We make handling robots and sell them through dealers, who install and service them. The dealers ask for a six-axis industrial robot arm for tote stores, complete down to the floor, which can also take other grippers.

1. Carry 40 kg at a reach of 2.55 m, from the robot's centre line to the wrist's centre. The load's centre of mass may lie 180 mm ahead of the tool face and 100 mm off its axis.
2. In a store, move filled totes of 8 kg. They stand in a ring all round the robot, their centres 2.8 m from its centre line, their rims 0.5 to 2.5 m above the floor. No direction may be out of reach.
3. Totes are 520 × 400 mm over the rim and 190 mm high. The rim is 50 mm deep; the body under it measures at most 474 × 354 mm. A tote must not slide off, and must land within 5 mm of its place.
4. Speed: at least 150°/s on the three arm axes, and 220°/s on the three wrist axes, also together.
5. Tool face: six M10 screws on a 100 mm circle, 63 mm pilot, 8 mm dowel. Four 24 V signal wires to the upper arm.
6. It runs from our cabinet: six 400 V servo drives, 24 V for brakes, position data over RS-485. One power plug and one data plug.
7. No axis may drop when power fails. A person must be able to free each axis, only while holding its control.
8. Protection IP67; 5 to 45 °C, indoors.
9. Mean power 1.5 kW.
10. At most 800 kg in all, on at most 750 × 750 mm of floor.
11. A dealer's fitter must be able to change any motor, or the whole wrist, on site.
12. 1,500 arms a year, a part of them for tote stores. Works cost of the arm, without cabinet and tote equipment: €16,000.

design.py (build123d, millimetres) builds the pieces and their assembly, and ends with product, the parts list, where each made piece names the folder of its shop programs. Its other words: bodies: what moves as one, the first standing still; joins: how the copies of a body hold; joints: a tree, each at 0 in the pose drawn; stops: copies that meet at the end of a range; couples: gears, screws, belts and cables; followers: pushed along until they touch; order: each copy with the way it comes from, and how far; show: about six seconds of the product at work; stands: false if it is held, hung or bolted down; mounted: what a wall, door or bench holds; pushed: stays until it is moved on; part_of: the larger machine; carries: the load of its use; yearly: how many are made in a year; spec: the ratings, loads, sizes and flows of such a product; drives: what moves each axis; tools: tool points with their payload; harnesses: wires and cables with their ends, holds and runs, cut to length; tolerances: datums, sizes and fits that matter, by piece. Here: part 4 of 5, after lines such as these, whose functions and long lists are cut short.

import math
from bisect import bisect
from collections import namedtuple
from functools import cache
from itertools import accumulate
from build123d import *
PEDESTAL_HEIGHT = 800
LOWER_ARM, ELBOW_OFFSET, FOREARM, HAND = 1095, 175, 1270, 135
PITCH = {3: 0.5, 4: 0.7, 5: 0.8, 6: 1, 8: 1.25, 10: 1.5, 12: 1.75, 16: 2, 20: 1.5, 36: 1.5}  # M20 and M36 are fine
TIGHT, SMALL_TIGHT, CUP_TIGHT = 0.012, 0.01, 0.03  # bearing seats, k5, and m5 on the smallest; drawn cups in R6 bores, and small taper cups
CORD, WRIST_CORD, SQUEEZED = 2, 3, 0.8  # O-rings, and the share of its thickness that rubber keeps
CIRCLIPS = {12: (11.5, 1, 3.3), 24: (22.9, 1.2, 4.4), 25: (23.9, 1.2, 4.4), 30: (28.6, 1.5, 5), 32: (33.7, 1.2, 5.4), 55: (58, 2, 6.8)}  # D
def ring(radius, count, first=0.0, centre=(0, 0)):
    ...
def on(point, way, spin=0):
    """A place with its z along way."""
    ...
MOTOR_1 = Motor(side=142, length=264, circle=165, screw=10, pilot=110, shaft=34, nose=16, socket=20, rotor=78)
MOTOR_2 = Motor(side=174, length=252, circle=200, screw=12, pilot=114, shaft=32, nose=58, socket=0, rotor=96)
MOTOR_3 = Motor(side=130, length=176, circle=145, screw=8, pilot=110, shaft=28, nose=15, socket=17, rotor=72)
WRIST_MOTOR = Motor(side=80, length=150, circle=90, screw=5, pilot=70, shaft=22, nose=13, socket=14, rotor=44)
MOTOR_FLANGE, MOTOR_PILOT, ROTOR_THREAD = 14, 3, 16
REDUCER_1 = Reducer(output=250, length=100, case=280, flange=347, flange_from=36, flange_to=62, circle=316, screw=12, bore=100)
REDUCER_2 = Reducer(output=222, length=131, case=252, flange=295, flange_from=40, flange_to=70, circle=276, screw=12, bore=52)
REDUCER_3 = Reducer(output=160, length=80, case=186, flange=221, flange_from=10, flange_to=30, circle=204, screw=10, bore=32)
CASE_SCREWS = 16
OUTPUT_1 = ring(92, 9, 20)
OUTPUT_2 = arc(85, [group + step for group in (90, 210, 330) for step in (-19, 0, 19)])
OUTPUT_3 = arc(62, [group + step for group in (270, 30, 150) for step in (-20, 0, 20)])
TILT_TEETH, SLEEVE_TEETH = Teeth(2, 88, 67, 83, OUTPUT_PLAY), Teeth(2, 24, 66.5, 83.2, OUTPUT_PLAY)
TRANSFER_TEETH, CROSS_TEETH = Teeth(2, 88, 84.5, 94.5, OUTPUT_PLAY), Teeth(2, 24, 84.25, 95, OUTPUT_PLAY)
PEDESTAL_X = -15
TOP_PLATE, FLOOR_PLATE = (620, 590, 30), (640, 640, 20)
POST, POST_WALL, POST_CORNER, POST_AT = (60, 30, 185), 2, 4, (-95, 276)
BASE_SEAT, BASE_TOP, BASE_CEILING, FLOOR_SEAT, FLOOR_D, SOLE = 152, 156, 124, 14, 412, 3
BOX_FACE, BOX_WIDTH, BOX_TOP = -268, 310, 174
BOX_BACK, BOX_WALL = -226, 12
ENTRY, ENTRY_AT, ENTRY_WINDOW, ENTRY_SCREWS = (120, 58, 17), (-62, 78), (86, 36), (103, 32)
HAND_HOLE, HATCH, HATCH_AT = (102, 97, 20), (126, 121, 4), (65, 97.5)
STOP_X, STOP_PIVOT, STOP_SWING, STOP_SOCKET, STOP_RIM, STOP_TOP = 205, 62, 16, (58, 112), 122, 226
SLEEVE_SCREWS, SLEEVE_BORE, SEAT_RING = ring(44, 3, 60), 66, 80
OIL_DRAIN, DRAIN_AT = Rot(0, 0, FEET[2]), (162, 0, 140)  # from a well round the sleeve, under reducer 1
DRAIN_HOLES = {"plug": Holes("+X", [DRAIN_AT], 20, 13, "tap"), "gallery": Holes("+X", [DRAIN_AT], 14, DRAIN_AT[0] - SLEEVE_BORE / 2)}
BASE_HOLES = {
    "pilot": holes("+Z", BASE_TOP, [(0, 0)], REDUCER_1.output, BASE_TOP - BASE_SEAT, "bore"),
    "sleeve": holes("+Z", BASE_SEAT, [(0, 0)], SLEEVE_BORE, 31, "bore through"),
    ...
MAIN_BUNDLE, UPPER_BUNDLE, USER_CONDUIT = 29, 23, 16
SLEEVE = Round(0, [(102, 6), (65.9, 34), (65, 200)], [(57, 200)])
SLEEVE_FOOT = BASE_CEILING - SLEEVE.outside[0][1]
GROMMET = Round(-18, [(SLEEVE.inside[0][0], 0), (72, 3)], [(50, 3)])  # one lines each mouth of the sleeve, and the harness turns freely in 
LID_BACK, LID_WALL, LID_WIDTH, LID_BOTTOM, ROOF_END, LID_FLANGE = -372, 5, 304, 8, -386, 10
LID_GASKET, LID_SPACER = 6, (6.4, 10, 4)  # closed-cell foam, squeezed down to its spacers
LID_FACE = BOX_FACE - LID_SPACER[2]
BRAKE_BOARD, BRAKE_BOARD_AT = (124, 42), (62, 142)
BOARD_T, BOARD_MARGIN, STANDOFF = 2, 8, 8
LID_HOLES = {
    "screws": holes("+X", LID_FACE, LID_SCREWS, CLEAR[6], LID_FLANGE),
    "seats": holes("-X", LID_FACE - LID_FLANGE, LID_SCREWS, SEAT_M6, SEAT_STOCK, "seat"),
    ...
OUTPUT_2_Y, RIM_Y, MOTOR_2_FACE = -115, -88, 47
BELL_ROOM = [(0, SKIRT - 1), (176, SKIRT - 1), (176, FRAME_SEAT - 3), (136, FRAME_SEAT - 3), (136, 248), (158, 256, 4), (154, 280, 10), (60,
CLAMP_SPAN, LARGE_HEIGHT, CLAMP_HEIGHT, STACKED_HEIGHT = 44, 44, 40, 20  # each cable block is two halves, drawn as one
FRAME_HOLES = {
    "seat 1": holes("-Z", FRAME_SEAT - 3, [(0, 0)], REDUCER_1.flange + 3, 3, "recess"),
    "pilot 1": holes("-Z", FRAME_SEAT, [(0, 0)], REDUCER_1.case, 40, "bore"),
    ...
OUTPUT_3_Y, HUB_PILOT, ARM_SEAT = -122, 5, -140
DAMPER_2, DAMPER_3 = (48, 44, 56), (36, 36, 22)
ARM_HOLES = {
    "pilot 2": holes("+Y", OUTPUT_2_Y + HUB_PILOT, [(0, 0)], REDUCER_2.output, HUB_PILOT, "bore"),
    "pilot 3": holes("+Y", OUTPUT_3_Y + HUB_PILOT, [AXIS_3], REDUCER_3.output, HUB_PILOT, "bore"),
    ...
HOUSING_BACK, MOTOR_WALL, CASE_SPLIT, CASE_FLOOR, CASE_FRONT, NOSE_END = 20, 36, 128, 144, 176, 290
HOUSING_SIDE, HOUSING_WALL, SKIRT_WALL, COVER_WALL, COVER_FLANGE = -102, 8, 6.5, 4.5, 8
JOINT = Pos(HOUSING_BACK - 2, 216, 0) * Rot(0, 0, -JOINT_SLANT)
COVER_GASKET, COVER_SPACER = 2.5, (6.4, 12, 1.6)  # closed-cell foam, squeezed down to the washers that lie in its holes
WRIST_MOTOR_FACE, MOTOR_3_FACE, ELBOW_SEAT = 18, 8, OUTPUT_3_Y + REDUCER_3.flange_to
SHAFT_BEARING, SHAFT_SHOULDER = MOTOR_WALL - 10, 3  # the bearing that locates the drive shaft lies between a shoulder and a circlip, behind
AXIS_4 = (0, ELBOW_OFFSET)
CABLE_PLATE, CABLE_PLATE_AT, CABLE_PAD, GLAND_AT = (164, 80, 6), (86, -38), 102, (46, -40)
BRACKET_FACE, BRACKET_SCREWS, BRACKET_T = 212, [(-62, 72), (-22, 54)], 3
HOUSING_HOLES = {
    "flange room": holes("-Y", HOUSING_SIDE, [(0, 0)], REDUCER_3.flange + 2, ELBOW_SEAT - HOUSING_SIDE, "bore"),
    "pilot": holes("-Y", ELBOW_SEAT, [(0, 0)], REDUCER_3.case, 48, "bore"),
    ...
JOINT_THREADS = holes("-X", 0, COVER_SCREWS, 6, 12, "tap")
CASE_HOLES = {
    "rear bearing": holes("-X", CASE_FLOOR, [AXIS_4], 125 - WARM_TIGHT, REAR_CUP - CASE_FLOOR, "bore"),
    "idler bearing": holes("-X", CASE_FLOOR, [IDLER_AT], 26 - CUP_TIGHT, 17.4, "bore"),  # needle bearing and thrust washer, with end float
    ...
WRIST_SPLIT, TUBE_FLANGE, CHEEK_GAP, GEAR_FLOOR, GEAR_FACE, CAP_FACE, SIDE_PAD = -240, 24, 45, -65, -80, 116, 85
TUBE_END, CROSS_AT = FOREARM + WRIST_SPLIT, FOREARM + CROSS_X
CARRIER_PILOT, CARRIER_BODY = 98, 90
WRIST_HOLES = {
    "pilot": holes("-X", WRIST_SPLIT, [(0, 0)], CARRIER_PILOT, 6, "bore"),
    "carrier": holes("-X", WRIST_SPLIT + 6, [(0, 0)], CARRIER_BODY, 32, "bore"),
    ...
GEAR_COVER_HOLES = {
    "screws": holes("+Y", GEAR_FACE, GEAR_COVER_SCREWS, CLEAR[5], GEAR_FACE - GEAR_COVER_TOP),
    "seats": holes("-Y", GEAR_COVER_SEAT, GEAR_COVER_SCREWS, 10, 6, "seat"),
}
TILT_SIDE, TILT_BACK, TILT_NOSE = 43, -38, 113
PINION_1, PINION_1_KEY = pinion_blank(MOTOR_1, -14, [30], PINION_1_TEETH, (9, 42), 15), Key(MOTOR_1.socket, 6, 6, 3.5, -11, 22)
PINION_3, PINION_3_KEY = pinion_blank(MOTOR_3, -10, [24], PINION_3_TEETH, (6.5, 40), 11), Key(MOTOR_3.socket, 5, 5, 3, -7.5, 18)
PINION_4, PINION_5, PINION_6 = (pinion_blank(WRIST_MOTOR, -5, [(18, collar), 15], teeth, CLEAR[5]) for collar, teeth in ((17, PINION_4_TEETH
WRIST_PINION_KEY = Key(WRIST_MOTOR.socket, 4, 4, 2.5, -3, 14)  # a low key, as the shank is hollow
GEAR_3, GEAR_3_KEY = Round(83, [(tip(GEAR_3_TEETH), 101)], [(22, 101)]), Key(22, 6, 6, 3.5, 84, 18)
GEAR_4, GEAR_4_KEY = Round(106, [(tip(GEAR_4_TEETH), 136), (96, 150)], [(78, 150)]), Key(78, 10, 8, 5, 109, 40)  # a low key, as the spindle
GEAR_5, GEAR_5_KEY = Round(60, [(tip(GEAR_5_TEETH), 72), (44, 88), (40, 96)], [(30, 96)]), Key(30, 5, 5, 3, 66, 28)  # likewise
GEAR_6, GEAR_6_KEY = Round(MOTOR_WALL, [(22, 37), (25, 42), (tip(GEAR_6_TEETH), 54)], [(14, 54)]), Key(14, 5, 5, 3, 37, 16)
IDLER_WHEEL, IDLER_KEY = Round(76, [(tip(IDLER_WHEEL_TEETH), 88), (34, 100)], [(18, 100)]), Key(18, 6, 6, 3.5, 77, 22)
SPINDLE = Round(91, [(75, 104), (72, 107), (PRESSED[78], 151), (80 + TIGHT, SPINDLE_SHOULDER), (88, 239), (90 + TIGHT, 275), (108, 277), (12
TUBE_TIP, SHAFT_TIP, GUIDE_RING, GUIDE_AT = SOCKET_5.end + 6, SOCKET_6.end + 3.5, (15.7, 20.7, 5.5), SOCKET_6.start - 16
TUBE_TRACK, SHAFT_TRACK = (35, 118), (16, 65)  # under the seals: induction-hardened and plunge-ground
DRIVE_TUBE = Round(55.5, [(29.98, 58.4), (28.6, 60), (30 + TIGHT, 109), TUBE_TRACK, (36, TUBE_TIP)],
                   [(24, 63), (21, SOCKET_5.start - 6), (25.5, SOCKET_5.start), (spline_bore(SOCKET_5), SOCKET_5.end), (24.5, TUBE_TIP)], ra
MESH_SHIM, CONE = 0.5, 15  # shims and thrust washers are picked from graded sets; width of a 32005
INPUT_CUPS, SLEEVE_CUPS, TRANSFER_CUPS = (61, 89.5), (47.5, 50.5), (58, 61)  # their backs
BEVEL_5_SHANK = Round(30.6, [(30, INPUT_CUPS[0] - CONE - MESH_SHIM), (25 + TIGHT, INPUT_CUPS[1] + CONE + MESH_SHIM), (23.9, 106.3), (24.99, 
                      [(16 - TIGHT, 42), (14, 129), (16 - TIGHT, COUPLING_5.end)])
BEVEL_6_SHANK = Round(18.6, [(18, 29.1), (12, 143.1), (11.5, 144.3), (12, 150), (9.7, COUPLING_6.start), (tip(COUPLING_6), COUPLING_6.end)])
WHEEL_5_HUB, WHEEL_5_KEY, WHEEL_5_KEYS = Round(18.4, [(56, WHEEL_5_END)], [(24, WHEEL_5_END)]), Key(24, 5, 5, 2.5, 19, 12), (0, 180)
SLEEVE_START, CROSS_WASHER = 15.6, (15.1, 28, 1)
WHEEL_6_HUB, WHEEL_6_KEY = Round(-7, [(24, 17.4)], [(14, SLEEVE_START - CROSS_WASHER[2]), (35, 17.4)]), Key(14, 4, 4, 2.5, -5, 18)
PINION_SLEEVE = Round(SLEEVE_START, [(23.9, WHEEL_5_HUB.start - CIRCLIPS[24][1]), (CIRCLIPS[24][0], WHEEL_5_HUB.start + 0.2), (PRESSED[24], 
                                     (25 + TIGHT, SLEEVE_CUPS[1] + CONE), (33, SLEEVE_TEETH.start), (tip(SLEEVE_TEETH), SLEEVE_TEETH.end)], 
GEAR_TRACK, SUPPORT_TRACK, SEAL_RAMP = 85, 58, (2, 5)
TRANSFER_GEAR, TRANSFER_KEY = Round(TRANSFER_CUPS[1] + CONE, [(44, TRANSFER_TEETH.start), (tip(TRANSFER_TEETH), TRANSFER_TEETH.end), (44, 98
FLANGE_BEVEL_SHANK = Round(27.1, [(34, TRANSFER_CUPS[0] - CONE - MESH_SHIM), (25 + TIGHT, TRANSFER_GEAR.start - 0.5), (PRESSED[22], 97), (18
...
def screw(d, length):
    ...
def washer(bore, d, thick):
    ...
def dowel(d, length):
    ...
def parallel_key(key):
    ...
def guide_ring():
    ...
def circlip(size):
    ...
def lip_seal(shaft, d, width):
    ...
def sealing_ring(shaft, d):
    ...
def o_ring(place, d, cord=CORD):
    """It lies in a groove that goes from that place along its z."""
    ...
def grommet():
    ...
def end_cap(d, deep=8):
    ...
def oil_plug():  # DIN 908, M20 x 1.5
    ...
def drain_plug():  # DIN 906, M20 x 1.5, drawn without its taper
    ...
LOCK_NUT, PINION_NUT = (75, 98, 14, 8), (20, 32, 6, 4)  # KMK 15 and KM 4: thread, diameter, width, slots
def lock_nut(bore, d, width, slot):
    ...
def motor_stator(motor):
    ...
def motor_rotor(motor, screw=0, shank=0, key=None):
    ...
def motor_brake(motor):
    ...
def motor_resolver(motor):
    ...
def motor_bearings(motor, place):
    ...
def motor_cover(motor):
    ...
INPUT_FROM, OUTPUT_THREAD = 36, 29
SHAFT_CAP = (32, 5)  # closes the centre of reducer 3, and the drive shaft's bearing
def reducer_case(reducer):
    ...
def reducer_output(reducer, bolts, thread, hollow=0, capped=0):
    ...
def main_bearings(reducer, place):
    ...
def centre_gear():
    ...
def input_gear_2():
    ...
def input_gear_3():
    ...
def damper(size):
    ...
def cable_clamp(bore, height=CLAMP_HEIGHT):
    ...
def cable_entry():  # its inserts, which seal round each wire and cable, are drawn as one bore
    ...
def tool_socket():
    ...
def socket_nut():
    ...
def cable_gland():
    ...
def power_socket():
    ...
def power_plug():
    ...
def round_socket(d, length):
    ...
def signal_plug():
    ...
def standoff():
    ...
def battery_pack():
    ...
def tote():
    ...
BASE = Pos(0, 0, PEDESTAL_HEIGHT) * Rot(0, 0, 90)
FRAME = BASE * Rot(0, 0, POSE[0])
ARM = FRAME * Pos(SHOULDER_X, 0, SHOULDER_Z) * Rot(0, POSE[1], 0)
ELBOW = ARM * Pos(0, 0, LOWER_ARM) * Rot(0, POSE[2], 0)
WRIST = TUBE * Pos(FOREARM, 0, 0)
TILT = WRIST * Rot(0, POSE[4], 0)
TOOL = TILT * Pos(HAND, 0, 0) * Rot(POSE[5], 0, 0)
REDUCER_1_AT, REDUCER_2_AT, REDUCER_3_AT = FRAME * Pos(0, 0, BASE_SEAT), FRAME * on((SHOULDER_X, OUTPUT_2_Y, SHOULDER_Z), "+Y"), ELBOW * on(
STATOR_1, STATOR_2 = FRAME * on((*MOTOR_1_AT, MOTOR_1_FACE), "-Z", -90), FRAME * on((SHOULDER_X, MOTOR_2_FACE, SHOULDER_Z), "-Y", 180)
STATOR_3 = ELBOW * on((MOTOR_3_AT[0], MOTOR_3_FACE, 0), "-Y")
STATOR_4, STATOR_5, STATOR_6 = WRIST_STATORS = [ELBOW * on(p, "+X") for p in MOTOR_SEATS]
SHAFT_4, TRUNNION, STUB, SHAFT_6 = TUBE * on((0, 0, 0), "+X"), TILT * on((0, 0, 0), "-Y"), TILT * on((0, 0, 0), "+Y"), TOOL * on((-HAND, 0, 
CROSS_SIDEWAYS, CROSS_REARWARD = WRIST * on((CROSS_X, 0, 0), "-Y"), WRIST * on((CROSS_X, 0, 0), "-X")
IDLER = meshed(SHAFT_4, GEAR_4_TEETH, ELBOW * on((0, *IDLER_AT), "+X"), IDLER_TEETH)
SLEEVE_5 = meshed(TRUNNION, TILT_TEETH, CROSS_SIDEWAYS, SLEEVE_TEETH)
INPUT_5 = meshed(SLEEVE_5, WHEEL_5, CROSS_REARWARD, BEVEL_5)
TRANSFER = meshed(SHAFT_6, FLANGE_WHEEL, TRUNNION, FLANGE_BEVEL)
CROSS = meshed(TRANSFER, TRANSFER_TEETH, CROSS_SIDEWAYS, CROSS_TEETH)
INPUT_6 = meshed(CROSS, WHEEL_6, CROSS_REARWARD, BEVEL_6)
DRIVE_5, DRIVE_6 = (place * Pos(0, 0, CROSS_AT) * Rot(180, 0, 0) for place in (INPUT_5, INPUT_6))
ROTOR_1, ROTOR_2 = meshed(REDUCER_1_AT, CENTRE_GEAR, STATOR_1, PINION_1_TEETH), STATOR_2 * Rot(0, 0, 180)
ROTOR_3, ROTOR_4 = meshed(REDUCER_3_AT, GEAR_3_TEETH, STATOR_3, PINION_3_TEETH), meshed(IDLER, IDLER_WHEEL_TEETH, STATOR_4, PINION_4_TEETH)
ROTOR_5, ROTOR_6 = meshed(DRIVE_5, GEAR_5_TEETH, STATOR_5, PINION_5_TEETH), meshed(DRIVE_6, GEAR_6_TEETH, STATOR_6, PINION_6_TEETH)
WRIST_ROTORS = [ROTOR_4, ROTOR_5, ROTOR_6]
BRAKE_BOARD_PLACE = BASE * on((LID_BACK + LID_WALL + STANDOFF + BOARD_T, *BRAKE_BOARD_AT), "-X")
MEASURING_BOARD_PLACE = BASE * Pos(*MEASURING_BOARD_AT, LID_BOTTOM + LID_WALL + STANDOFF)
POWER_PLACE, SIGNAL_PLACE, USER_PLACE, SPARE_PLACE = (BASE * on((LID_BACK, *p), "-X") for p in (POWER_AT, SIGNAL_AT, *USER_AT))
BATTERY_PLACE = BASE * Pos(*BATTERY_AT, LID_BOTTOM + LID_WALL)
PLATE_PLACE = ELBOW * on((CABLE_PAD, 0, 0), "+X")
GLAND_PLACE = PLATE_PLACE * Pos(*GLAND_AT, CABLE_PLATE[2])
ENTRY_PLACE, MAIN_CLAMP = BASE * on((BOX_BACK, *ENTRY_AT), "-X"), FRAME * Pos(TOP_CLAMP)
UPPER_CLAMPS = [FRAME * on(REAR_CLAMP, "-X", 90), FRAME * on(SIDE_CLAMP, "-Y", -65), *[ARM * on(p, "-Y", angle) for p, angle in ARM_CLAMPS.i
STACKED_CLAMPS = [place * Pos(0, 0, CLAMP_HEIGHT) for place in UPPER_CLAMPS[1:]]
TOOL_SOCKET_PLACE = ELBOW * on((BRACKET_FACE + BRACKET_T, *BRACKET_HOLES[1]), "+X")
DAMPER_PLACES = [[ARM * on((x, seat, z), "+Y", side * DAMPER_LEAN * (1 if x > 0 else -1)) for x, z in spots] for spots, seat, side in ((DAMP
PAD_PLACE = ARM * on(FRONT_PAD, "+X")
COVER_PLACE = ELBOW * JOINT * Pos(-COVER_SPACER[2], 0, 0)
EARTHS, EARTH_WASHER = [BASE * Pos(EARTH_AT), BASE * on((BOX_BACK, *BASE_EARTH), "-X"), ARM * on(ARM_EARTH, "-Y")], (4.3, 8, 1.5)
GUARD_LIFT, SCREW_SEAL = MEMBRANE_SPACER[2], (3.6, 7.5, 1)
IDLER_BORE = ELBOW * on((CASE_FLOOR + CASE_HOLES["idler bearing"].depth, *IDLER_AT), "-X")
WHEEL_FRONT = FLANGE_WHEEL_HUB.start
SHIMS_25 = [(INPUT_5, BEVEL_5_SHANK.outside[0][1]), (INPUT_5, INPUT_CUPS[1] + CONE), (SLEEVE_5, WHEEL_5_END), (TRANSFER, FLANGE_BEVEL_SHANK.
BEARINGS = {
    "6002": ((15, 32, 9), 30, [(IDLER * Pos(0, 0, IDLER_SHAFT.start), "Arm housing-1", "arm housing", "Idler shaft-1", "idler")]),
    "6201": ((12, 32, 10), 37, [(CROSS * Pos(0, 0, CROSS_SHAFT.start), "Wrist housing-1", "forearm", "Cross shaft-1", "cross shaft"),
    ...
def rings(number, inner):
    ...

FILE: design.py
def screws(place, h, d, length, lift=0.0, back=False):
    """Screws in these holes, their heads lifted off the mouth; back: from the far side."""
    return [place * on(p, h.way) * Pos(0, 0, lift) * Rot(180 * back, 0, 0) * screw(d, length) for p in h.at]


def fitted(place, h, part, lift=0.0):
    return [place * on(p, h.way) * Pos(0, 0, lift) * part for p in h.at]


def draw_screw(place, blank, d, length):
    return place * Pos(0, 0, blank.inside[0][1]) * screw(d, length)


def mirrored(points):
    return [(u, -v) for u, v in points]


if __name__ == "__main__":
    bar, tine, cap, spacer = make_fork_bar(), make_fork_tine(), make_tine_cap(), make_cone_spacer()

    assembly = Compound(children=[
        BASE * Pos(PEDESTAL_X, 0, -PEDESTAL_HEIGHT) * make_floor_plate(),  # Floor plate-1
        BASE * Pos(PEDESTAL_X, 0, FLOOR_PLATE[2] - PEDESTAL_HEIGHT) * make_column(),  # Column-1
        BASE * make_top_plate(),  # Top plate-1
        BASE * Pos(*POST_AT) * make_guard_post(),  # Guard post-1
        *fitted(BASE, TOP_PLATE_HOLES["guide pins"], dowel(12, 40), -20),  # Guide pin
        BASE * make_base(),  # Base-1
        *fitted(BASE, BASE_HOLES["bolt seats"], washer(17, 30, 3)),  # Foot washer
        *screws(BASE, BASE_HOLES["bolt seats"], 16, 55, 3),  # Foot bolt
        *screws(BASE, BASE_HOLES["eye"], 12, 20),  # Foot screw
        BASE * Pos(0, 0, FLOOR_SEAT - BASE_FLOOR_T) * make_base_floor(),  # Base floor-1
        *screws(BASE, BASE_HOLES["floor screws"], 6, 16, BASE_FLOOR_T),  # Base floor screw
        BASE * Pos(0, 0, SLEEVE_FOOT) * make_cable_sleeve(),  # Cable sleeve-1
        *screws(BASE, BASE_HOLES["sleeve screws"], 6, 16, 6),  # Sleeve screw
        o_ring(BASE * Pos(0, 0, BASE_CEILING), SLEEVE_BORE),  # Sleeve O-ring-1
        *[BASE * on((0, 0, SLEEVE_FOOT + z), side) * grommet() for z, side in ((SLEEVE.outside[-1][1], "+Z"), (0, "-Z"))],  # Cable grommet
        ENTRY_PLACE * cable_entry(),  # Cable entry-1
        *screws(BASE, BASE_HOLES["entry screws"], 5, 25, ENTRY[2]),  # Entry screw
        *fitted(BASE * OIL_DRAIN, DRAIN_HOLES["plug"], drain_plug()),  # Drain plug
        BASE * Pos(STOP_X, 0, STOP_PIVOT) * make_stop_pin(),  # Stop pin-1
        *fitted(BASE, BASE_HOLES["pivot"], dowel(16, 55), -56.5),  # Stop pivot
        BASE * make_connector_lid(),  # Connector lid-1
        BASE * on(((BOX_FACE + LID_FACE - LID_GASKET) / 2, 0, 0), "+X") * make_lid_gasket(),  # Lid gasket-1
        *fitted(BASE, BASE_HOLES["lid screws"], washer(*LID_SPACER)),  # Lid spacer
        *screws(BASE, BASE_HOLES["lid screws"], 6, 25, LID_SPACER[2] + LID_FLANGE),  # Lid screw
        BASE * on((BOX_BACK - LID_SPACER[2] - HATCH[2], 0, 0), "+X") * make_base_hatch(),  # Base hatch-1
        BASE * on((BOX_BACK - (LID_SPACER[2] + LID_GASKET) / 2, 0, 0), "+X") * make_hatch_gasket(),  # Hatch gasket-1
        *fitted(BASE, BASE_HOLES["hatch screws"], washer(*LID_SPACER)),  # Lid spacer
        *screws(BASE, BASE_HOLES["hatch screws"], 6, 16, LID_SPACER[2] + HATCH[2]),  # Hatch screw
        POWER_PLACE * power_socket(),  # Power socket-1
        *screws(BASE, LID_HOLES["power screws"], 4, 10, 4),  # Socket screw
        POWER_PLACE * power_plug(),  # Power plug-1
        SIGNAL_PLACE * round_socket(23, 18),  # Signal socket-1
        SIGNAL_PLACE * signal_plug(),  # Signal plug-1
        USER_PLACE * round_socket(32, 24),  # User socket-1
        SPARE_PLACE * round_socket(34, 20),  # Port cap-1
        BASE * on((LID_BACK + (MEMBRANE.thick - GUARD_LIFT) / 2, *BRAKE_BOARD_AT), "-X") * make_button_membrane(),  # Button membrane-1
        BASE * on((LID_BACK - GUARD_LIFT, *BRAKE_BOARD_AT), "-X") * make_button_guard(),  # Button guard-1
        BRAKE_BOARD_PLACE * make_brake_release_board(),  # Brake release board-1
        MEASURING_BOARD_PLACE * make_measurement_board(),  # Measurement board-1
        *[s for name in ("brake board", "measuring board") for s in fitted(BASE, LID_HOLES[name], standoff(), -LID_WALL - STANDOFF)],  # Standoff
        *fitted(BASE, LID_HOLES["brake board"], washer(*SCREW_SEAL), GUARD_LIFT + GUARD_T),  # Sealing washer
        *fitted(BASE, LID_HOLES["measuring board"], washer(*SCREW_SEAL)),  # Sealing washer
        *fitted(BASE, LID_HOLES["guard rim"], washer(*SCREW_SEAL), GUARD_LIFT + GUARD_T),  # Sealing washer
        *[s for name in ("brake board", "guard rim") for s in fitted(BASE, LID_HOLES[name], washer(*MEMBRANE_SPACER))],  # Membrane spacer
        *screws(BASE, LID_HOLES["guard rim"], 3, 10, GUARD_LIFT + GUARD_T + SCREW_SEAL[2]),  # Guard rim screw
        *screws(BASE, LID_HOLES["brake board"], 3, 12, GUARD_LIFT + GUARD_T + SCREW_SEAL[2]),  # Guard screw
        *screws(BASE, LID_HOLES["measuring board"], 3, 10, SCREW_SEAL[2]),  # Standoff screw
        *[s for name in ("brake board", "measuring board") for s in screws(BASE, LID_HOLES[name], 3, 5, -LID_WALL - STANDOFF - BOARD_T, True)],  # Board screw
        BATTERY_PLACE * battery_pack(),  # Battery-1
        *screws(BASE, LID_HOLES["battery"], 4, 8, -LID_WALL - 3, True),  # Battery screw
        *[place * washer(*EARTH_WASHER) for place in EARTHS],  # Earth washer
        *[place * Pos(0, 0, EARTH_WASHER[2]) * screw(4, 10) for place in EARTHS],  # Earth screw

        BASE * Pos(0, 0, BASE_SEAT) * reducer_output(REDUCER_1, OUTPUT_1, 16, 72),  # Reducer 1 carrier-1
        REDUCER_1_AT * reducer_case(REDUCER_1),  # Reducer 1 case-1
        *main_bearings(REDUCER_1, REDUCER_1_AT),  # Reducer 1 main bearing
        REDUCER_1_AT * centre_gear(),  # Reducer 1 input gear-1
        o_ring(BASE * Pos(0, 0, BASE_SEAT), SEAT_RING),  # Base O-ring-1
        o_ring(REDUCER_1_AT * on((0, 0, REDUCER_1.flange_to), "-Z"), REDUCER_1.case),  # Reducer 1 O-ring-1
        *screws(BASE, BASE_HOLES["output seats"], 16, 50),  # Carrier 1 screw
        *screws(FRAME, FRAME_HOLES["case 1"], 12, 45, REDUCER_1.flange_to - REDUCER_1.flange_from),  # Case 1 screw
        FRAME * make_frame(),  # Frame-1
        FRAME * on((0, 0, BELL_ROOM[-1][1] + 10), "-Z") * lip_seal(65, 85, 10),  # Sleeve seal-1
        *fitted(FRAME, FRAME_HOLES["plugs"], oil_plug()),  # Oil plug
        *fitted(FRAME, FRAME_HOLES["filler"], oil_plug()),  # Filler plug
        STATOR_1 * motor_stator(MOTOR_1),  # Motor 1 stator-1
        ROTOR_1 * motor_rotor(MOTOR_1, 8, PINION_1.start, PINION_1_KEY),  # Motor 1 rotor-1
        STATOR_1 * motor_brake(MOTOR_1),  # Motor 1 brake-1
        STATOR_1 * motor_resolver(MOTOR_1),  # Motor 1 resolver-1
        *motor_bearings(MOTOR_1, STATOR_1),  # Motor 1 bearing
        STATOR_1 * motor_cover(MOTOR_1),  # Motor 1 cover-1
        *[o_ring(place * Rot(180, 0, 0), MOTOR_1.pilot) for place in (STATOR_1, STATOR_3)],  # Motor O-ring
        *screws(FRAME, FRAME_HOLES["motor 1"], 10, 25, MOTOR_FLANGE),  # Motor 1 screw
        ROTOR_1 * make_pinion_1(),  # Pinion 1-1
        ROTOR_1 * parallel_key(PINION_1_KEY),  # Pinion 1 key-1
        draw_screw(ROTOR_1, PINION_1, 8, 70),  # Pinion 1 screw-1

        ARM * on((0, OUTPUT_2_Y, 0), "+Y") * reducer_output(REDUCER_2, mirrored(OUTPUT_2), 16),  # Reducer 2 carrier-1
        REDUCER_2_AT * reducer_case(REDUCER_2),  # Reducer 2 case-1
        *main_bearings(REDUCER_2, REDUCER_2_AT),  # Reducer 2 main bearing
        REDUCER_2_AT * input_gear_2(),  # Reducer 2 input gear-1
        o_ring(REDUCER_2_AT * on((0, 0, REDUCER_2.flange_to), "-Z"), REDUCER_2.case),  # Reducer 2 O-ring-1
        *screws(ARM, ARM_HOLES["seats 2"], 16, 50),  # Carrier 2 screw
        *screws(FRAME, FRAME_HOLES["case 2"], 12, 45, REDUCER_2.flange_to - REDUCER_2.flange_from),  # Case 2 screw
        STATOR_2 * motor_stator(MOTOR_2),  # Motor 2 stator-1
        ROTOR_2 * motor_rotor(MOTOR_2),  # Motor 2 rotor-1
        STATOR_2 * motor_brake(MOTOR_2),  # Motor 2 brake-1
        STATOR_2 * motor_resolver(MOTOR_2),  # Motor 2 resolver-1
        *motor_bearings(MOTOR_2, STATOR_2),  # Motor 2 bearing
        STATOR_2 * motor_cover(MOTOR_2),  # Motor 2 cover-1
        o_ring(STATOR_2 * Rot(180, 0, 0), MOTOR_2.pilot),  # Motor 2 O-ring-1
        *screws(FRAME, FRAME_HOLES["motor 2"], 12, 30, MOTOR_FLANGE),  # Motor 2 screw
        ARM * make_lower_arm(),  # Lower arm-1
        *[place * damper(DAMPER_2) for place in DAMPER_PLACES[0]],  # Shoulder damper
        *[place * damper(DAMPER_3) for place in DAMPER_PLACES[1]],  # Elbow damper
        PAD_PLACE * damper((44, 52, 16)),  # Front buffer-1
        *[place * Pos(0, 0, 10) * screw(6, 20) for place in (*DAMPER_PLACES[0], *DAMPER_PLACES[1], PAD_PLACE)],  # Damper screw
        MAIN_CLAMP * cable_clamp(MAIN_BUNDLE, LARGE_HEIGHT),  # Large cable clamp-1
        *[place * cable_clamp(UPPER_BUNDLE) for place in UPPER_CLAMPS],  # Cable clamp
        *[place * Pos(x, y, z) * screw(6, 50) for place, z in ((MAIN_CLAMP, LARGE_HEIGHT), (UPPER_CLAMPS[0], CLAMP_HEIGHT)) for x, y in ring(CLAMP_SPAN / 2, 2)],  # Clamp screw
        *[place * cable_clamp(USER_CONDUIT, STACKED_HEIGHT) for place in STACKED_CLAMPS],  # Stacked clamp
        *[place * Pos(x, y, STACKED_HEIGHT) * screw(6, 70) for place in STACKED_CLAMPS for x, y in ring(CLAMP_SPAN / 2, 2)],  # Long clamp screw

        ARM * on((0, OUTPUT_3_Y, LOWER_ARM), "+Y") * reducer_output(REDUCER_3, mirrored(OUTPUT_3), 12, capped=SHAFT_CAP[0]),  # Reducer 3 carrier-1
        ARM * on((0, OUTPUT_3_Y + 1, LOWER_ARM), "-Y") * end_cap(*SHAFT_CAP),  # Shaft cap-1
        REDUCER_3_AT * reducer_case(REDUCER_3),  # Reducer 3 case-1
        *main_bearings(REDUCER_3, REDUCER_3_AT),  # Reducer 3 main bearing
        REDUCER_3_AT * input_gear_3(),  # Reducer 3 input gear-1
        o_ring(REDUCER_3_AT * on((0, 0, REDUCER_3.flange_to), "-Z"), REDUCER_3.case),  # Reducer 3 O-ring-1
        *screws(ARM, ARM_HOLES["seats 3"], 12, 35),  # Carrier 3 screw
        *screws(ELBOW, HOUSING_HOLES["case 3"], 10, 40, REDUCER_3.flange_to - REDUCER_3.flange_from),  # Case 3 screw
        REDUCER_3_AT * make_gear_3(),  # Gear 3-1
        REDUCER_3_AT * parallel_key(GEAR_3_KEY),  # Gear 3 key-1
        REDUCER_3_AT * Pos(0, 0, REDUCER_3.length - 21) * washer(25.04, REDUCER_3.bore + CUP_TIGHT, 20),  # Needle bearing 25-1
        ELBOW * make_arm_housing(),  # Arm housing-1
        *fitted(ELBOW, HOUSING_HOLES["plugs"], oil_plug()),  # Oil plug
        *fitted(ELBOW, HOUSING_HOLES["plug 3"], oil_plug()),  # Oil plug
        STATOR_3 * motor_stator(MOTOR_3),  # Motor 3 stator-1
        ROTOR_3 * motor_rotor(MOTOR_3, 6, PINION_3.start, PINION_3_KEY),  # Motor 3 rotor-1
        STATOR_3 * motor_brake(MOTOR_3),  # Motor 3 brake-1
        STATOR_3 * motor_resolver(MOTOR_3),  # Motor 3 resolver-1
        *motor_bearings(MOTOR_3, STATOR_3),  # Motor 3 bearing
        *screws(ELBOW, HOUSING_HOLES["motor 3"], 8, 30, MOTOR_FLANGE),  # Motor 3 screw
        ROTOR_3 * make_pinion_3(),  # Pinion 3-1
        ROTOR_3 * parallel_key(PINION_3_KEY),  # Pinion 3 key-1
        draw_screw(ROTOR_3, PINION_3, 6, 60),  # Pinion 3 screw-1
        *[place * motor_stator(WRIST_MOTOR) for place in WRIST_STATORS],  # Wrist motor stator
        *[place * motor_rotor(WRIST_MOTOR, 5, PINION_4.start, WRIST_PINION_KEY) for place in WRIST_ROTORS],  # Wrist motor rotor
        *[place * motor_brake(WRIST_MOTOR) for place in WRIST_STATORS],  # Wrist motor brake
        *[place * motor_resolver(WRIST_MOTOR) for place in WRIST_STATORS],  # Wrist motor resolver
        *[b for place in WRIST_STATORS for b in motor_bearings(WRIST_MOTOR, place)],  # Wrist motor bearing
        *[o_ring(place * Rot(180, 0, 0), WRIST_MOTOR.pilot) for place in WRIST_STATORS],  # Wrist motor O-ring
        *[s for axis in (4, 5, 6) for s in screws(ELBOW, HOUSING_HOLES[f"motor {axis}"], 5, 25, MOTOR_FLANGE)],  # Wrist motor screw
        ROTOR_4 * make_pinion_4(),  # Pinion 4-1
        ROTOR_5 * make_pinion_5(),  # Pinion 5-1
        ROTOR_6 * make_pinion_6(),  # Pinion 6-1
        ROTOR_4 * parallel_key(WRIST_PINION_KEY),  # Pinion 4 key-1
        ROTOR_5 * parallel_key(WRIST_PINION_KEY),  # Pinion 5 key-1
        ROTOR_6 * parallel_key(WRIST_PINION_KEY),  # Pinion 6 key-1
        draw_screw(ROTOR_4, PINION_4, 5, 55),  # Pinion 4 screw-1
        draw_screw(ROTOR_5, PINION_5, 5, 70),  # Pinion 5 screw-1
        draw_screw(ROTOR_6, PINION_6, 5, 55),  # Pinion 6 screw-1
        COVER_PLACE * make_elbow_cover(),  # Elbow cover-1
        COVER_PLACE * on(((COVER_SPACER[2] - COVER_GASKET) / 2, 0, 0), "+X") * make_cover_gasket(),  # Cover gasket-1
        *fitted(ELBOW * JOINT, JOINT_THREADS, washer(*COVER_SPACER)),  # Cover spacer
        *screws(COVER_PLACE, JOINT_THREADS, 6, 20, COVER_FLANGE),  # Elbow cover screw
        PLATE_PLACE * make_cable_plate(),  # Cable plate-1
        *screws(PLATE_PLACE, CABLE_PLATE_HOLES["spare"], 6, 8),  # Small blanking screw
        *screws(ELBOW, HOUSING_HOLES["spare"], 6, 8),  # Small blanking screw
        *screws(ELBOW, HOUSING_HOLES["plate screws"], 6, 16, CABLE_PLATE[2]),  # Cable plate screw
        GLAND_PLACE * cable_gland(),  # Cable gland-1
        ELBOW * make_gear_case(),  # Gear case-1
        *screws(ELBOW, CASE_HOLES["seats"], 8, 40),  # Gear case screw
        *screws(ELBOW, CASE_HOLES["equipment"], 8, 10),  # Blanking screw
        *fitted(ELBOW, HOUSING_HOLES["dowels"], dowel(8, 24), -11.5),  # Dowel
        ELBOW * on((BRACKET_FACE, 0, 0), "+X") * make_user_bracket(),  # User bracket-1
        *screws(ELBOW, CASE_HOLES["bracket"], 6, 12, BRACKET_T),  # Bracket screw
        TOOL_SOCKET_PLACE * tool_socket(),  # Tool socket-1
        TOOL_SOCKET_PLACE * on((0, 0, -BRACKET_T), "-Z") * socket_nut(),  # Tool socket nut-1

        IDLER * make_idler_shaft(),  # Idler shaft-1
        IDLER * make_idler_wheel(),  # Idler wheel-1
        IDLER * parallel_key(IDLER_KEY),  # Idler key-1
        IDLER_BORE * washer(10, 24, 1),  # Idler washer-1
        IDLER_BORE * Pos(0, 0, 1) * washer(20.04, 26, 16),  # Needle bearing 20-1
        SHAFT_4 * make_forearm_tube(),  # Forearm tube-1
        SHAFT_4 * make_spindle_spacer(),  # Spindle spacer-1
        SHAFT_4 * make_gear_4(),  # Gear 4-1
        SHAFT_4 * parallel_key(GEAR_4_KEY),  # Gear 4 key-1
        SHAFT_4 * Pos(0, 0, GEAR_4.start - LOCK_NUT[2]) * lock_nut(*LOCK_NUT),  # Lock nut-1
        SHAFT_4 * on((0, 0, NOSE_END - 1), "-Z") * lip_seal(120, 150, 12),  # Tube seal-1
        DRIVE_5 * make_drive_tube(),  # Drive tube-1
        DRIVE_5 * make_gear_5(),  # Gear 5-1
        DRIVE_5 * parallel_key(GEAR_5_KEY),  # Gear 5 key-1
        DRIVE_5 * Pos(0, 0, GEAR_5.start - 1.5) * circlip(30),  # Circlip 30-1
        SHAFT_4 * Pos(0, 0, 94) * circlip(55),  # Bore circlip 55-1
        SHAFT_4 * on((0, 0, SPINDLE.inside[-1][1] - 1), "-Z") * lip_seal(TUBE_TRACK[0], 50, 7),  # Spindle seal-1
        DRIVE_5 * on((0, 0, DRIVE_TUBE.inside[0][1]), "-Z") * lip_seal(SHAFT_TRACK[0], 24, 7),  # Drive shaft seal-1
        DRIVE_6 * make_drive_shaft(),  # Drive shaft-1
        DRIVE_6 * make_gear_6(),  # Gear 6-1
        DRIVE_6 * parallel_key(GEAR_6_KEY),  # Gear 6 key-1
        DRIVE_6 * Pos(0, 0, GUIDE_AT) * guide_ring(),  # Guide ring-1
        ELBOW * on((SHAFT_BEARING, *AXIS_4), "-X") * circlip(32),  # Bore circlip 32-1
        ELBOW * on((WRIST_MOTOR_FACE, *AXIS_4), "-X") * end_cap(*SHAFT_CAP),  # Shaft cap-2

        WRIST * make_wrist_housing(),  # Wrist housing-1
        *screws(WRIST, WRIST_HOLES["screws"], 8, 40, TUBE_FLANGE),  # Wrist screw
        *screws(WRIST, WRIST_HOLES["scoop screws"], 8, 40, -TUBE_FLANGE, True),  # Wrist scoop screw
        *fitted(WRIST, WRIST_HOLES["plug"], oil_plug()),  # Oil plug
        *fitted(FRAME, FRAME_HOLES["top filler"], oil_plug()),  # Oil plug
        *screws(WRIST, WRIST_HOLES["spare"], 6, 8),  # Small blanking screw
        o_ring(SHAFT_4 * on((0, 0, TUBE_END), "-Z"), CARRIER_PILOT, WRIST_CORD),  # Wrist O-ring-1
        CROSS_REARWARD * make_input_carrier(),  # Input carrier-1
        INPUT_5 * make_bevel_pinion_5(),  # Bevel pinion 5-1
        *[place * Pos(0, 0, z) * washer(25.1, 35, MESH_SHIM) for place, z in SHIMS_25],  # Shim 25
        INPUT_5 * Pos(0, 0, BEVEL_5_SHANK.outside[1][1]) * circlip(25),  # Circlip 25-1
        *[INPUT_5 * Pos(0, 0, z) * washer(12.04, 16, 10) for z in (32, 129)],  # Needle bearing 12
        CROSS_REARWARD * on((0, 0, CARRIER.inside[2][1] - 0.5), "-Z") * lip_seal(25, 47, 5),  # Carrier seal-1
        INPUT_5 * on((0, 0, BEVEL_5_SHANK.inside[-1][1] - 0.5), "-Z") * sealing_ring(12, 16),  # Pinion seal-1
        INPUT_6 * Pos(0, 0, BEVEL_6_SHANK.outside[2][1] - CIRCLIPS[12][1]) * circlip(12),  # Circlip 12-1
        DRIVE_6 * Pos(0, 0, SHAFT_BEARING - CIRCLIPS[12][1]) * circlip(12),  # Circlip 12-2
        INPUT_6 * make_bevel_pinion_6(),  # Bevel pinion 6-1
        INPUT_6 * Pos(0, 0, BEVEL_6_SHANK.outside[0][1]) * washer(12.1, 22, 1.5),  # Thrust washer-1
        SLEEVE_5 * make_bevel_wheel_5(),  # Bevel wheel 5-1
        *[SLEEVE_5 * Rot(0, 0, angle) * parallel_key(WHEEL_5_KEY) for angle in WHEEL_5_KEYS],  # Wheel 5 key
        SLEEVE_5 * Pos(0, 0, PINION_SLEEVE.outside[0][1]) * Rot(0, 0, 90) * circlip(24),  # Circlip 24-1
        CROSS_SIDEWAYS * make_cross_carrier(),  # Cross carrier-1
        *screws(CROSS_SIDEWAYS, CROSS_CARRIER_HOLES, 5, 16),  # Cross carrier screw
        *[place * Pos(0, 0, cups[0] - 0.5) * spacer for place, cups in ((SLEEVE_5, SLEEVE_CUPS), (TRANSFER, TRANSFER_CUPS))],  # Cone spacer
        SLEEVE_5 * make_pinion_sleeve(),  # Pinion sleeve-1
        SLEEVE_5 * Pos(0, 0, SLEEVE_TEETH.end - 16) * washer(15.04, 21, 16),  # Needle bearing 15-1
        CROSS * make_cross_shaft(),  # Cross shaft-1
        CROSS * make_bevel_wheel_6(),  # Bevel wheel 6-1
        CROSS * parallel_key(WHEEL_6_KEY),  # Wheel 6 key-1
        *[CROSS * Pos(0, 0, z - CROSS_WASHER[2]) * washer(*CROSS_WASHER) for z in (SLEEVE_START, CROSS_TEETH.start)],  # Cross shaft washer
        TILT * make_tilt_housing(),  # Tilt housing-1
        TRUNNION * make_tilt_gear(),  # Tilt gear-1
        *screws(TRUNNION, TILT_GEAR_HOLES["seats"], 6, 40),  # Tilt gear screw
        TRUNNION * Pos(0, 0, CHEEK_GAP) * lip_seal(GEAR_TRACK, 100, 7),  # Gear side seal-1
        STUB * make_support_stub(),  # Support stub-1
        STUB * Pos(0, 0, SUPPORT_STUB.outside[2][1] - TILT_SHIM[2]) * washer(*TILT_SHIM),  # Tilt shim-1
        *screws(STUB, STUB_HOLES, 6, 35),  # Stub screw
        STUB * Pos(0, 0, CHEEK_GAP) * lip_seal(SUPPORT_TRACK, 72, 8),  # Support side seal-1
        WRIST * on((0, CAP_FACE, 0), "+Y") * end_cap(WRIST_HOLES["cap"].d),  # Cheek cap-1
        TRANSFER * make_flange_pinion(),  # Flange pinion-1
        TRANSFER * make_transfer_gear(),  # Transfer gear-1
        TRANSFER * parallel_key(TRANSFER_KEY),  # Transfer key-1

        TRANSFER * Pos(0, 0, TRANSFER_GEAR.outside[-1][1]) * lock_nut(*PINION_NUT),  # Pinion nut-1
        WRIST * make_wrist_cover(),  # Wrist cover-1
        *screws(WRIST, GEAR_COVER_HOLES["seats"], 5, 30),  # Wrist cover screw
        SHAFT_6 * make_tool_flange(),  # Tool flange-1
        SHAFT_6 * make_flange_wheel(),  # Flange wheel-1
        SHAFT_6 * parallel_key(FLANGE_KEY),  # Flange key-1
        SHAFT_6 * Pos(0, 0, FLANGE_WHEEL_HUB.outside[0][1]) * washer(30.1, 42, MESH_SHIM),  # Shim 30-1
        SHAFT_6 * Pos(0, 0, WHEEL_FRONT) * washer(*FLANGE_SHIM),  # Flange shim-1
        SHAFT_6 * Pos(0, 0, WHEEL_FRONT - 3) * washer(11, 34, 3),  # End washer-1
        SHAFT_6 * on((0, 0, WHEEL_FRONT - 3), "-Z") * screw(10, 25),  # End screw-1
        SHAFT_6 * on((0, 0, TILT_NOSE), "-Z") * lip_seal(50, 72, 8),  # Flange seal-1
        TILT * on((TILT_BACK, 0, 0), "-X") * end_cap(78),  # Hand cap-1
        *rings("6002", False),  # Bearing 6002 outer ring
        *rings("6002", True),  # Bearing 6002 inner ring
        *rings("6004", False),  # Bearing 6004 outer ring
        *rings("6004", True),  # Bearing 6004 inner ring
        *rings("6201", False),  # Bearing 6201 outer ring
        *rings("6201", True),  # Bearing 6201 inner ring
        *rings("32005", False),  # Bearing 32005 outer ring
        *rings("32005", True),  # Bearing 32005 inner ring
        *rings("6006", False),  # Bearing 6006 outer ring
        *rings("6006", True),  # Bearing 6006 inner ring
        *rings("71818", False),  # Bearing 71818 outer ring
        *rings("71818", True),  # Bearing 71818 inner ring
        *rings("71812", False),  # Bearing 71812 outer ring
        *rings("71812", True),  # Bearing 71812 inner ring
        *rings("32016", False),  # Bearing 32016 outer ring
        *rings("32016", True),  # Bearing 32016 inner ring
        *rings("32018", False),  # Bearing 32018 outer ring
        *rings("32018", True),  # Bearing 32018 inner ring
        *rings("32006", False),  # Bearing 32006 outer ring
        *rings("32006", True),  # Bearing 32006 inner ring
        *rings("32008", False),  # Bearing 32008 outer ring
        *rings("32008", True),  # Bearing 32008 inner ring

        SHAFT_6 * Pos(0, 0, HAND) * make_fork_hub(),  # Fork hub-1
        *fitted(SHAFT_6, FLANGE_HOLES["dowel"], dowel(8, 24), -9.5),  # Dowel
        *screws(SHAFT_6, FLANGE_HOLES["screws"], 10, 30, 15),  # Fork screw
        TOOL * on((FORK_BACK - STEM_LENGTH, 0, 0), "+X") * make_fork_stem(),  # Fork stem-1
        *[TOOL * on((x, (FORK_TUBE[0] - FORK_SPAN) / 2, 0), "+Y") * bar for x in (FORK_BACK + FORK_TUBE[0] / 2, BRACE_X)],  # Fork bar
        *[TOOL * on((FORK_BACK, side * FORK_SPAN / 2, 0), "+X") * tine for side in (1, -1)],  # Fork tine
        *[TOOL * on((FORK_BACK + TINE_LENGTH, side * FORK_SPAN / 2, 0), "+X") * cap for side in (1, -1)],  # Tine cap
        TOOL * Pos(TOTE_X, 0, FORK_TUBE[1] / 2) * tote(),  # Tote-1
    ])


# ================================================================ product
def copies(name, *numbers):
    """copies("Screw", 4) are Screw-1 to Screw-4; copies("Screw", 3, 4) the last two."""
    first, last = numbers if len(numbers) > 1 else (1, numbers[0])
    return [f"{name}-{k}" for k in range(first, last + 1)]


def made(material, finish, *names):
    return {name: {"folder": name.lower().replace(" ", "_"), "material": material, "finish": finish} for name in names}


def bought(name, material, finish, grams, **more):
    return {"bought": name, "material": material, "finish": finish, "grams": grams, **more}


def thread(d, start, end, male=False, at=(0, 0), pitch=None):
    return {"male": male, "d": d, "pitch": pitch or PITCH[d], "from": [*at, start], "to": [*at, end]}


WHITE, STEEL, GEAR_STEEL = "#e6e7e8 paint", "alloy steel 42CrMo4", "case-hardening steel 16MnCr5"


def motor_pieces(prefix, name, kg, cover=False):
    shares = {"stator": (0.635, WHITE), "rotor": (0.2, "steel"), "brake": (0.13, "blackened steel"), "resolver": (0.01, "copper"), "bearing": (0.0045, "ground steel")}
    if cover:
        shares["cover"] = (0.01, WHITE)
    return {f"{prefix} {part}": bought(name, STEEL, finish, round(1000 * kg * share)) for part, (share, finish) in shares.items()}


def reducer_pieces(prefix, name, kg, bolts, d):
    shares = {"case": 0.34, "carrier": 0.58, "main bearing": 0.025, "input gear": 0.03}
    parts = {f"{prefix} {part}": bought(name, STEEL, WHITE if part == "case" else "ground steel", round(1000 * kg * share)) for part, share in shares.items()}
    parts[f"{prefix} carrier"]["threads"] = [thread(d, 0, OUTPUT_THREAD, at=p) for p in bolts]
    return parts


def bearing_pieces(number):
    size, grams, _ = BEARINGS[number]
    kind = {"3": "taper roller bearing", "6": "deep groove ball bearing", "7": "angular contact ball bearing"}[number[0]]
    name, outer = f"{kind} {number}, {size[0]} x {size[1]} x {size[2]}", 0.3 if "taper" in kind else 0.5
    return {f"Bearing {number} {side} ring": bought(name, "bearing steel 100Cr6", "ground steel", round(grams * share)) for side, share in (("outer", outer), ("inner", 1 - outer))}


def bearing(number, k=1, sides=("outer", "inner")):
    return [f"Bearing {number} {side} ring-{k}" for side in sides]


def motor_fixed(prefix, k=1):
    return [f"{prefix} {part}-{k}" for part in ("stator", "brake", "resolver")] + copies(f"{prefix} bearing", 2 * k - 1, 2 * k) + [f"{prefix} cover-1"] * (prefix in ("Motor 1", "Motor 2"))


def reducer_parts(n):
    return [f"Reducer {n} case-1", *copies(f"Reducer {n} main bearing", 2), f"Reducer {n} carrier-1", f"Reducer {n} input gear-1"]


# Screws from M5 up are of class 12.9. Thread locker holds them, and seals those that pass a wall; the earth screws go dry into blind holes, on bare metal.
# Gear case, wrist cover, trunnions, input carrier and cable plate lie metal on metal, in flange sealant
SCREW_SIZES = {
    "M16x55": ["Foot bolt"], "M16x50": ["Carrier 1 screw", "Carrier 2 screw"], "M12x45": ["Case 1 screw", "Case 2 screw"],
    "M12x35": ["Carrier 3 screw"], "M12x30": ["Motor 2 screw"], "M10x40": ["Case 3 screw"], "M10x30": ["Fork screw"], "M10x25": ["Motor 1 screw", "End screw"],
    "M8x70": ["Pinion 1 screw"], "M6x60": ["Pinion 3 screw"], "M5x70": ["Pinion 5 screw"], "M5x55": ["Pinion 4 screw", "Pinion 6 screw"], "M5x16": ["Cross carrier screw"],
    "M8x40": ["Gear case screw", "Wrist screw", "Wrist scoop screw"], "M8x30": ["Motor 3 screw"], "M6x70": ["Long clamp screw"], "M6x50": ["Clamp screw"], "M6x40": ["Tilt gear screw"],
    "M6x35": ["Stub screw"], "M6x25": ["Lid screw"], "M6x20": ["Damper screw", "Elbow cover screw"], "M6x16": ["Sleeve screw", "Cable plate screw", "Base floor screw", "Hatch screw"],
    "M6x12": ["Bracket screw"], "M5x30": ["Wrist cover screw"], "M5x25": ["Wrist motor screw", "Entry screw"], "M4x10": ["Socket screw", "Earth screw"], "M4x8": ["Battery screw"], "M8x10": ["Blanking screw"],
    "M6x8": ["Small blanking screw"], "M12x20": ["Foot screw"], "M3x12": ["Guard screw"], "M3x10": ["Standoff screw", "Guard rim screw"], "M3x5": ["Board screw"]}
KEYS = {"Gear 3 key": (GEAR_3_KEY, "Reducer 3 input gear"), "Gear 4 key": (GEAR_4_KEY, "Forearm tube"), "Gear 5 key": (GEAR_5_KEY, "Drive tube"),
        "Gear 6 key": (GEAR_6_KEY, "Drive shaft"), "Idler key": (IDLER_KEY, "Idler shaft"), "Transfer key": (TRANSFER_KEY, "Flange pinion"), "Flange key": (FLANGE_KEY, "Tool flange"),
        "Wheel 5 key": (WHEEL_5_KEY, "Pinion sleeve"), "Wheel 6 key": (WHEEL_6_KEY, "Cross shaft"), "Pinion 1 key": (PINION_1_KEY, "Pinion 1"), "Pinion 3 key": (PINION_3_KEY, "Pinion 3"),
        **{f"Pinion {n} key": (WRIST_PINION_KEY, f"Pinion {n}") for n in (4, 5, 6)}}
SEALS = {"Sleeve seal": ("65 x 85 x 10", "Frame"), "Tube seal": ("120 x 150 x 12", "Gear case"), "Gear side seal": ("85 x 100 x 7", "Wrist housing"),
         "Support side seal": ("58 x 72 x 8", "Wrist housing"), "Flange seal": ("50 x 72 x 8", "Tilt housing"), "Spindle seal": ("35 x 50 x 7", "Forearm tube"),
         "Drive shaft seal": ("16 x 24 x 7", "Drive tube"), "Carrier seal": ("25 x 47 x 5", "Input carrier"), "Pinion seal": ("12 x 16 x 3", "Bevel pinion 5")}
O_RINGS = {"Sleeve": SLEEVE_BORE, "Base": SEAT_RING, "Reducer 1": REDUCER_1.case, "Reducer 2": REDUCER_2.case, "Reducer 3": REDUCER_3.case,
           "Motor": MOTOR_1.pilot, "Motor 2": MOTOR_2.pilot, "Wrist motor": WRIST_MOTOR.pilot}


def seal_piece(size):
    shaft, d, width = map(int, size.split(" x "))
    return bought(f"rotary shaft seal {size}, type {'A' if width > 3 else 'G'}, nbr", "rubber NBR", "black rubber", round((d * d - shaft * shaft) * width / 700, 1))


pieces = {
    **made("mild steel S235", "#c4c8cf paint", "Floor plate", "Column", "Top plate"),
    **made("mild steel S235", WHITE, "Guard post"),
    **made("mild steel S235", "zinc steel", "Base floor", "Cable sleeve"),
    **made("ductile iron", WHITE, "Base", "Frame", "Lower arm", "Forearm tube", "Tilt housing"),
    **made("aluminium A356", WHITE, "Arm housing", "Gear case", "Elbow cover", "Wrist housing", "Wrist cover"),
    **made("aluminium A356", "black paint", "Connector lid"),
    **made("aluminium 5052-H32", WHITE, "Cable plate"),
    **made("stainless steel 304", "stainless steel", "Button guard", "User bracket"),
    **made("aluminium 6061-T6", WHITE, "Fork hub", "Fork stem", "Fork bar", "Fork tine"),
    **made("aluminium 6061-T6", "aluminium", "Input carrier", "Cross carrier"),
    **made(STEEL, "zinc steel", "Stop pin"),
    **made(STEEL, "steel", "Drive tube", "Drive shaft", "Support stub", "Cone spacer"),
    **made(STEEL, "nickel", "Tool flange"),
    **made(GEAR_STEEL, "steel", "Pinion 1", "Pinion 3", "Pinion 4", "Pinion 5", "Pinion 6", "Gear 3", "Gear 4", "Gear 5", "Gear 6", "Idler shaft", "Idler wheel",
           "Bevel pinion 5", "Bevel pinion 6", "Bevel wheel 5", "Bevel wheel 6", "Pinion sleeve", "Cross shaft", "Tilt gear", "Transfer gear", "Flange pinion", "Flange wheel"),
    **made("FR4", "green plastic", "Brake release board", "Measurement board"),
    **made("foam", "black rubber", "Lid gasket"),
    **made("foam", "#c8cacc plastic", "Cover gasket"),
    **made("silicone", "black rubber", "Button membrane"),
    **made("aluminium 5052-H32", WHITE, "Tine cap"),
    **made(STEEL, "steel", "Spindle spacer"),
    **made("mild steel S235", "zinc steel", "Base hatch"),
    **made("foam", "black rubber", "Hatch gasket"),
    **motor_pieces("Motor 1", "AC servo motor 400 V 4.7 kW 15 N m, peak 45 N m, 4500 rpm, with resolver and 24 V spring brake 20 N m", 16, True),
    **motor_pieces("Motor 2", "AC servo motor 400 V 7 kW 28 N m, peak 75 N m, 4200 rpm, with resolver and 24 V spring brake 45 N m", 26, True),
    **motor_pieces("Motor 3", "AC servo motor 400 V 3 kW 10 N m, peak 30 N m, 4200 rpm, with resolver and 24 V spring brake 16 N m", 9),
    **motor_pieces("Wrist motor", "AC servo motor 400 V 1.1 kW 3.5 N m, peak 10.5 N m, 5000 rpm, with resolver and 24 V spring brake 5 N m", 3.6),
    **reducer_pieces("Reducer 1", "hollow cycloidal reducer RV-200C, ratio 34.86, 1960 N m, peak 4900 N m, tilting moment 8820 N m", 56, OUTPUT_1, 16),
    **reducer_pieces("Reducer 2", "cycloidal reducer RV-380N, ratio 139, 3724 N m, peak 9310 N m, tilting moment 7050 N m", 44, mirrored(OUTPUT_2), 16),
    **reducer_pieces("Reducer 3", "cycloidal reducer RV-125N, ratio 41, 1225 N m, peak 3062 N m, tilting moment 3430 N m", 14, mirrored(OUTPUT_3), 12),
    **{name: piece for number in BEARINGS for name, piece in bearing_pieces(number).items()},
    **{name: {"bought": f"ISO4762 {size}"} for size, names in SCREW_SIZES.items() for name in names},
    **{name: bought(f"parallel key DIN 6885 A {k.width} x {k.height} x {k.length}", "steel C45", "steel", round(k.width * k.height * k.length / 135, 1)) for name, (k, _) in KEYS.items()},
    **{name: seal_piece(size) for name, (size, _) in SEALS.items()},
    **{f"{name} O-ring": {"bought": f"ORING {d}x{CORD}"} for name, d in O_RINGS.items()},
    **{f"Circlip {d}": bought(f"shaft circlip DIN 471 {d} x {CIRCLIPS[d][1]}", "spring steel", "blackened steel", d * d // 30 / 10) for d in (12, 24, 25, 30)},
    "Bore circlip 32": bought("bore circlip DIN 472 32 x 1.2", "spring steel", "blackened steel", 2.5),
    "Bore circlip 55": bought("bore circlip DIN 472 55 x 2", "spring steel", "blackened steel", 8.8),
    **{name: {"bought": f"ISO2338 {size}"} for name, size in (("Guide pin", "12x40"), ("Stop pivot", "16x55"), ("Dowel", "8x24"))},
    "Foot washer": {"bought": "ISO7089 M16"},
    "Wrist O-ring": {"bought": f"ORING {CARRIER_PILOT}x{WRIST_CORD}"},
    "Cover spacer": {"bought": "ISO7089 M6"},
    "Lid spacer": bought("spacer sleeve 6.4 x 10 x 4", "brass C360", "nickel", 1.6),
    "Membrane spacer": bought("spacer washer 3.2 x 6 x 0.8", "stainless steel 304", "stainless steel", 0.13),
    "Sealing washer": bought("bonded seal M3, 3.6 x 7.5 x 1, steel ring with nbr lip", "steel DC01", "zinc steel", 0.2),
    "Earth washer": bought("serrated lock washer DIN 6798 A 4.3", "spring steel", "zinc steel", 0.2),
    "Tilt shim": bought("shim ring 60.2 x 66 x 0.5", "steel DC01", "steel", 2.2),
    "Flange shim": bought("shim ring 10.2 x 22 x 1", "steel DC01", "steel", 2.4),
    "Shim 25": bought("shim ring DIN 988 25 x 35 x 0.5", "steel DC01", "steel", 1.8),
    "Shim 30": bought("shim ring DIN 988 30 x 42 x 0.5", "steel DC01", "steel", 2.7),
    "Cable grommet": bought(f"slit guide bush {GROMMET.inside[0][0]} x {SLEEVE.inside[0][0]} with collar", "PA6", "black plastic", 19),
    "Cable entry": bought("split cable entry frame, size 16, IP67, with gasket, slit inserts and strain relief", "PA6-GF30", "black plastic", 110),
    "Drain plug": bought("taper screw plug DIN 906 M20 x 1.5 with magnet", "mild steel S235", WHITE, 21, threads=[thread(20, 0, -10, True)]),
    "End washer": bought("washer DIN 440 M10", "mild steel S235", "zinc steel", 19),
    "Thrust washer": bought("thrust washer 12 x 22 x 1.5", "phosphor bronze", "bronze", 3),
    "Cross shaft washer": bought("thrust washer AS 1528, 15 x 28 x 1", "bearing steel 100Cr6", "ground steel", 3),
    "Needle bearing 12": bought("drawn cup needle bearing HK1210, 12 x 16 x 10", "bearing steel 100Cr6", "ground steel", 5),
    "Needle bearing 15": bought("drawn cup needle bearing HK1516, 15 x 21 x 16", "bearing steel 100Cr6", "ground steel", 15),
    "Needle bearing 20": bought("drawn cup needle bearing HK2016, 20 x 26 x 16", "bearing steel 100Cr6", "ground steel", 19),
    "Idler washer": bought("thrust washer AS 1024, 10 x 24 x 1", "bearing steel 100Cr6", "ground steel", 3),
    "Needle bearing 25": bought("drawn cup needle bearing HK2520, 25 x 32 x 20", "bearing steel 100Cr6", "ground steel", 33),
    "Lock nut": bought("lock nut KMK 15 with locking insert, M75 x 2", "steel C45", "blackened steel", 330, threads=[thread(75, 0, LOCK_NUT[2], pitch=2)]),
    "Pinion nut": bought("lock nut KM 4, M20 x 1", "steel C45", "blackened steel", 19, threads=[thread(20, 0, PINION_NUT[2], pitch=1)]),
    **{name: bought("screw plug DIN 908 M20 x 1.5 with captive seal", "mild steel S235", finish, 40, threads=[thread(20, 0, -14, True)])
       for name, finish in (("Oil plug", "zinc steel"), ("Filler plug", "blackened steel"))},
    "Cheek cap": bought("sealing end cap VK 80 x 8", "rubber NBR", WHITE, 55),
    "Hand cap": bought("sealing end cap VK 78 x 8", "rubber NBR", WHITE, 55),
    "Shaft cap": bought("sealing end cap VK 32 x 5", "rubber NBR", "black rubber", 7),
    "Guide ring": bought("slit guide ring 5.6 x 2.5, bronze-filled ptfe", "PTFE", "#6b5a45 plastic", 2),
    "Shoulder damper": bought("polyurethane stop buffer 48 x 44 x 56, steel foot", "TPU", "#f3f0e4 plastic", 140),
    "Elbow damper": bought("polyurethane stop buffer 36 x 36 x 22, steel foot", "TPU", "#f3f0e4 plastic", 40),
    "Front buffer": bought("rubber stop buffer 44 x 52 x 16, steel foot", "rubber NBR", "black rubber", 45),
    "Large cable clamp": bought(f"two-part block cable clamp, bore {MAIN_BUNDLE}", "PA6", "white plastic", 45),
    "Cable clamp": bought(f"two-part block cable clamp, bore {UPPER_BUNDLE}", "PA6", "white plastic", 50),
    "Stacked clamp": bought(f"two-part stacking cable clamp, bore {USER_CONDUIT}", "PA6", "white plastic", 25),
    "User socket": bought("M23 panel socket, 4 pins, with dust cap", "PA6", "black plastic", 30, threads=[thread(20, 0, -9, True)]),
    "Tool socket": bought("M12 bulkhead feed-through, 4 pins", "brass C360", "nickel", 20, threads=[thread(12, 0, -18, True, pitch=1)]),
    "Tool socket nut": bought("panel nut M12 x 1", "brass C360", "nickel", 3, threads=[thread(12, 0, 3, pitch=1)]),
    "Cable gland": bought("split cable gland M36 x 1.5 for 18 to 25, with slit multiple insert", "brass C360", "nickel", 100, threads=[thread(36, 0, -8, True)]),
    "Power socket": bought("heavy-duty bulkhead socket 16B with flange gasket, 32 crimp contacts and leading PE, 500 V 16 A", "aluminium A380", "#6c7280 paint", 220),  # sockets, plugs and gland are drawn without the seals that they come with
    "Power plug": bought("heavy-duty hood plug 16B, 32 crimp contacts and leading PE, 500 V 16 A", "aluminium A380", "#6c7280 paint", 320),
    "Signal socket": bought("M23 panel socket, 6 pins", "brass C360", "nickel", 45, threads=[thread(20, 0, -9, True)]),
    "Signal plug": bought("M23 cable plug, 6 pins", "brass C360", "nickel", 110),
    "Port cap": bought("blanking cap M20 x 1.5", "PA6", "black plastic", 12, threads=[thread(20, 0, -9, True)]),
    "Standoff": bought(f"hexagon standoff M3 x {STANDOFF}", "brass C360", "brass", 1.5, threads=[thread(3, 0, STANDOFF)]),
    "Battery": bought("lithium primary battery pack 3.6 V 7.2 Ah with protection diode and leads", "ABS", "black plastic", 60),
    "Tote": bought("stacking tote 520 x 400 x 190", "PP", "#1463b8 plastic", 1000 * TOTE_KG, prop=True),
}
for name in ("Motor 1", "Motor 2", "Carrier 2", "Carrier 3", "Case 3", "Elbow cover", "Cable plate", "Gear case", "Blanking", "Small blanking", "Wrist", "Wrist scoop", "Wrist cover"):
    pieces[f"{name} screw"]["finish"] = WHITE
pieces["Forearm tube"]["threads"] = [thread(75, SPINDLE.start, SPINDLE.outside[0][1], True, pitch=2)]
pieces["Flange pinion"]["threads"] = [thread(20, *[end for _, end in FLANGE_BEVEL_SHANK.outside[-2:]], True, pitch=1)]
for name, d, blank in (("Motor 1", 8, PINION_1), ("Motor 3", 6, PINION_3), ("Wrist motor", 5, PINION_4)):
    pieces[f"{name} rotor"]["threads"] = [thread(d, blank.start - 1, blank.start - 1 - ROTOR_THREAD)]

bodies = {
    "base": ["Base-1"],
    "frame": ["Frame-1", *reducer_parts(1)[:3], *reducer_parts(2)[:3], *copies("Case 1 screw", CASE_SCREWS), *copies("Case 2 screw", CASE_SCREWS), "Sleeve seal-1", *copies("Oil plug", 2), "Filler plug-1",
              *motor_fixed("Motor 1"), *motor_fixed("Motor 2"), *copies("Motor 1 screw", 4), *copies("Motor 2 screw", 4), "Large cable clamp-1", *copies("Cable clamp", 2), "Oil plug-7",
              *copies("Clamp screw", 4), "Stacked clamp-1", *copies("Long clamp screw", 2), "Reducer 1 O-ring-1", "Reducer 2 O-ring-1", "Motor O-ring-1", "Motor 2 O-ring-1"],
    "lower arm": ["Lower arm-1", "Reducer 2 carrier-1", "Reducer 3 carrier-1", "Needle bearing 25-1", "Shaft cap-1", *copies("Carrier 2 screw", 9), *copies("Carrier 3 screw", 9), *copies("Shoulder damper", 2),
                  *copies("Elbow damper", 2), "Front buffer-1", *copies("Damper screw", 5), *copies("Cable clamp", 3, 4), *copies("Stacked clamp", 2, 3), *copies("Long clamp screw", 3, 6),
                  "Earth washer-3", "Earth screw-3"],
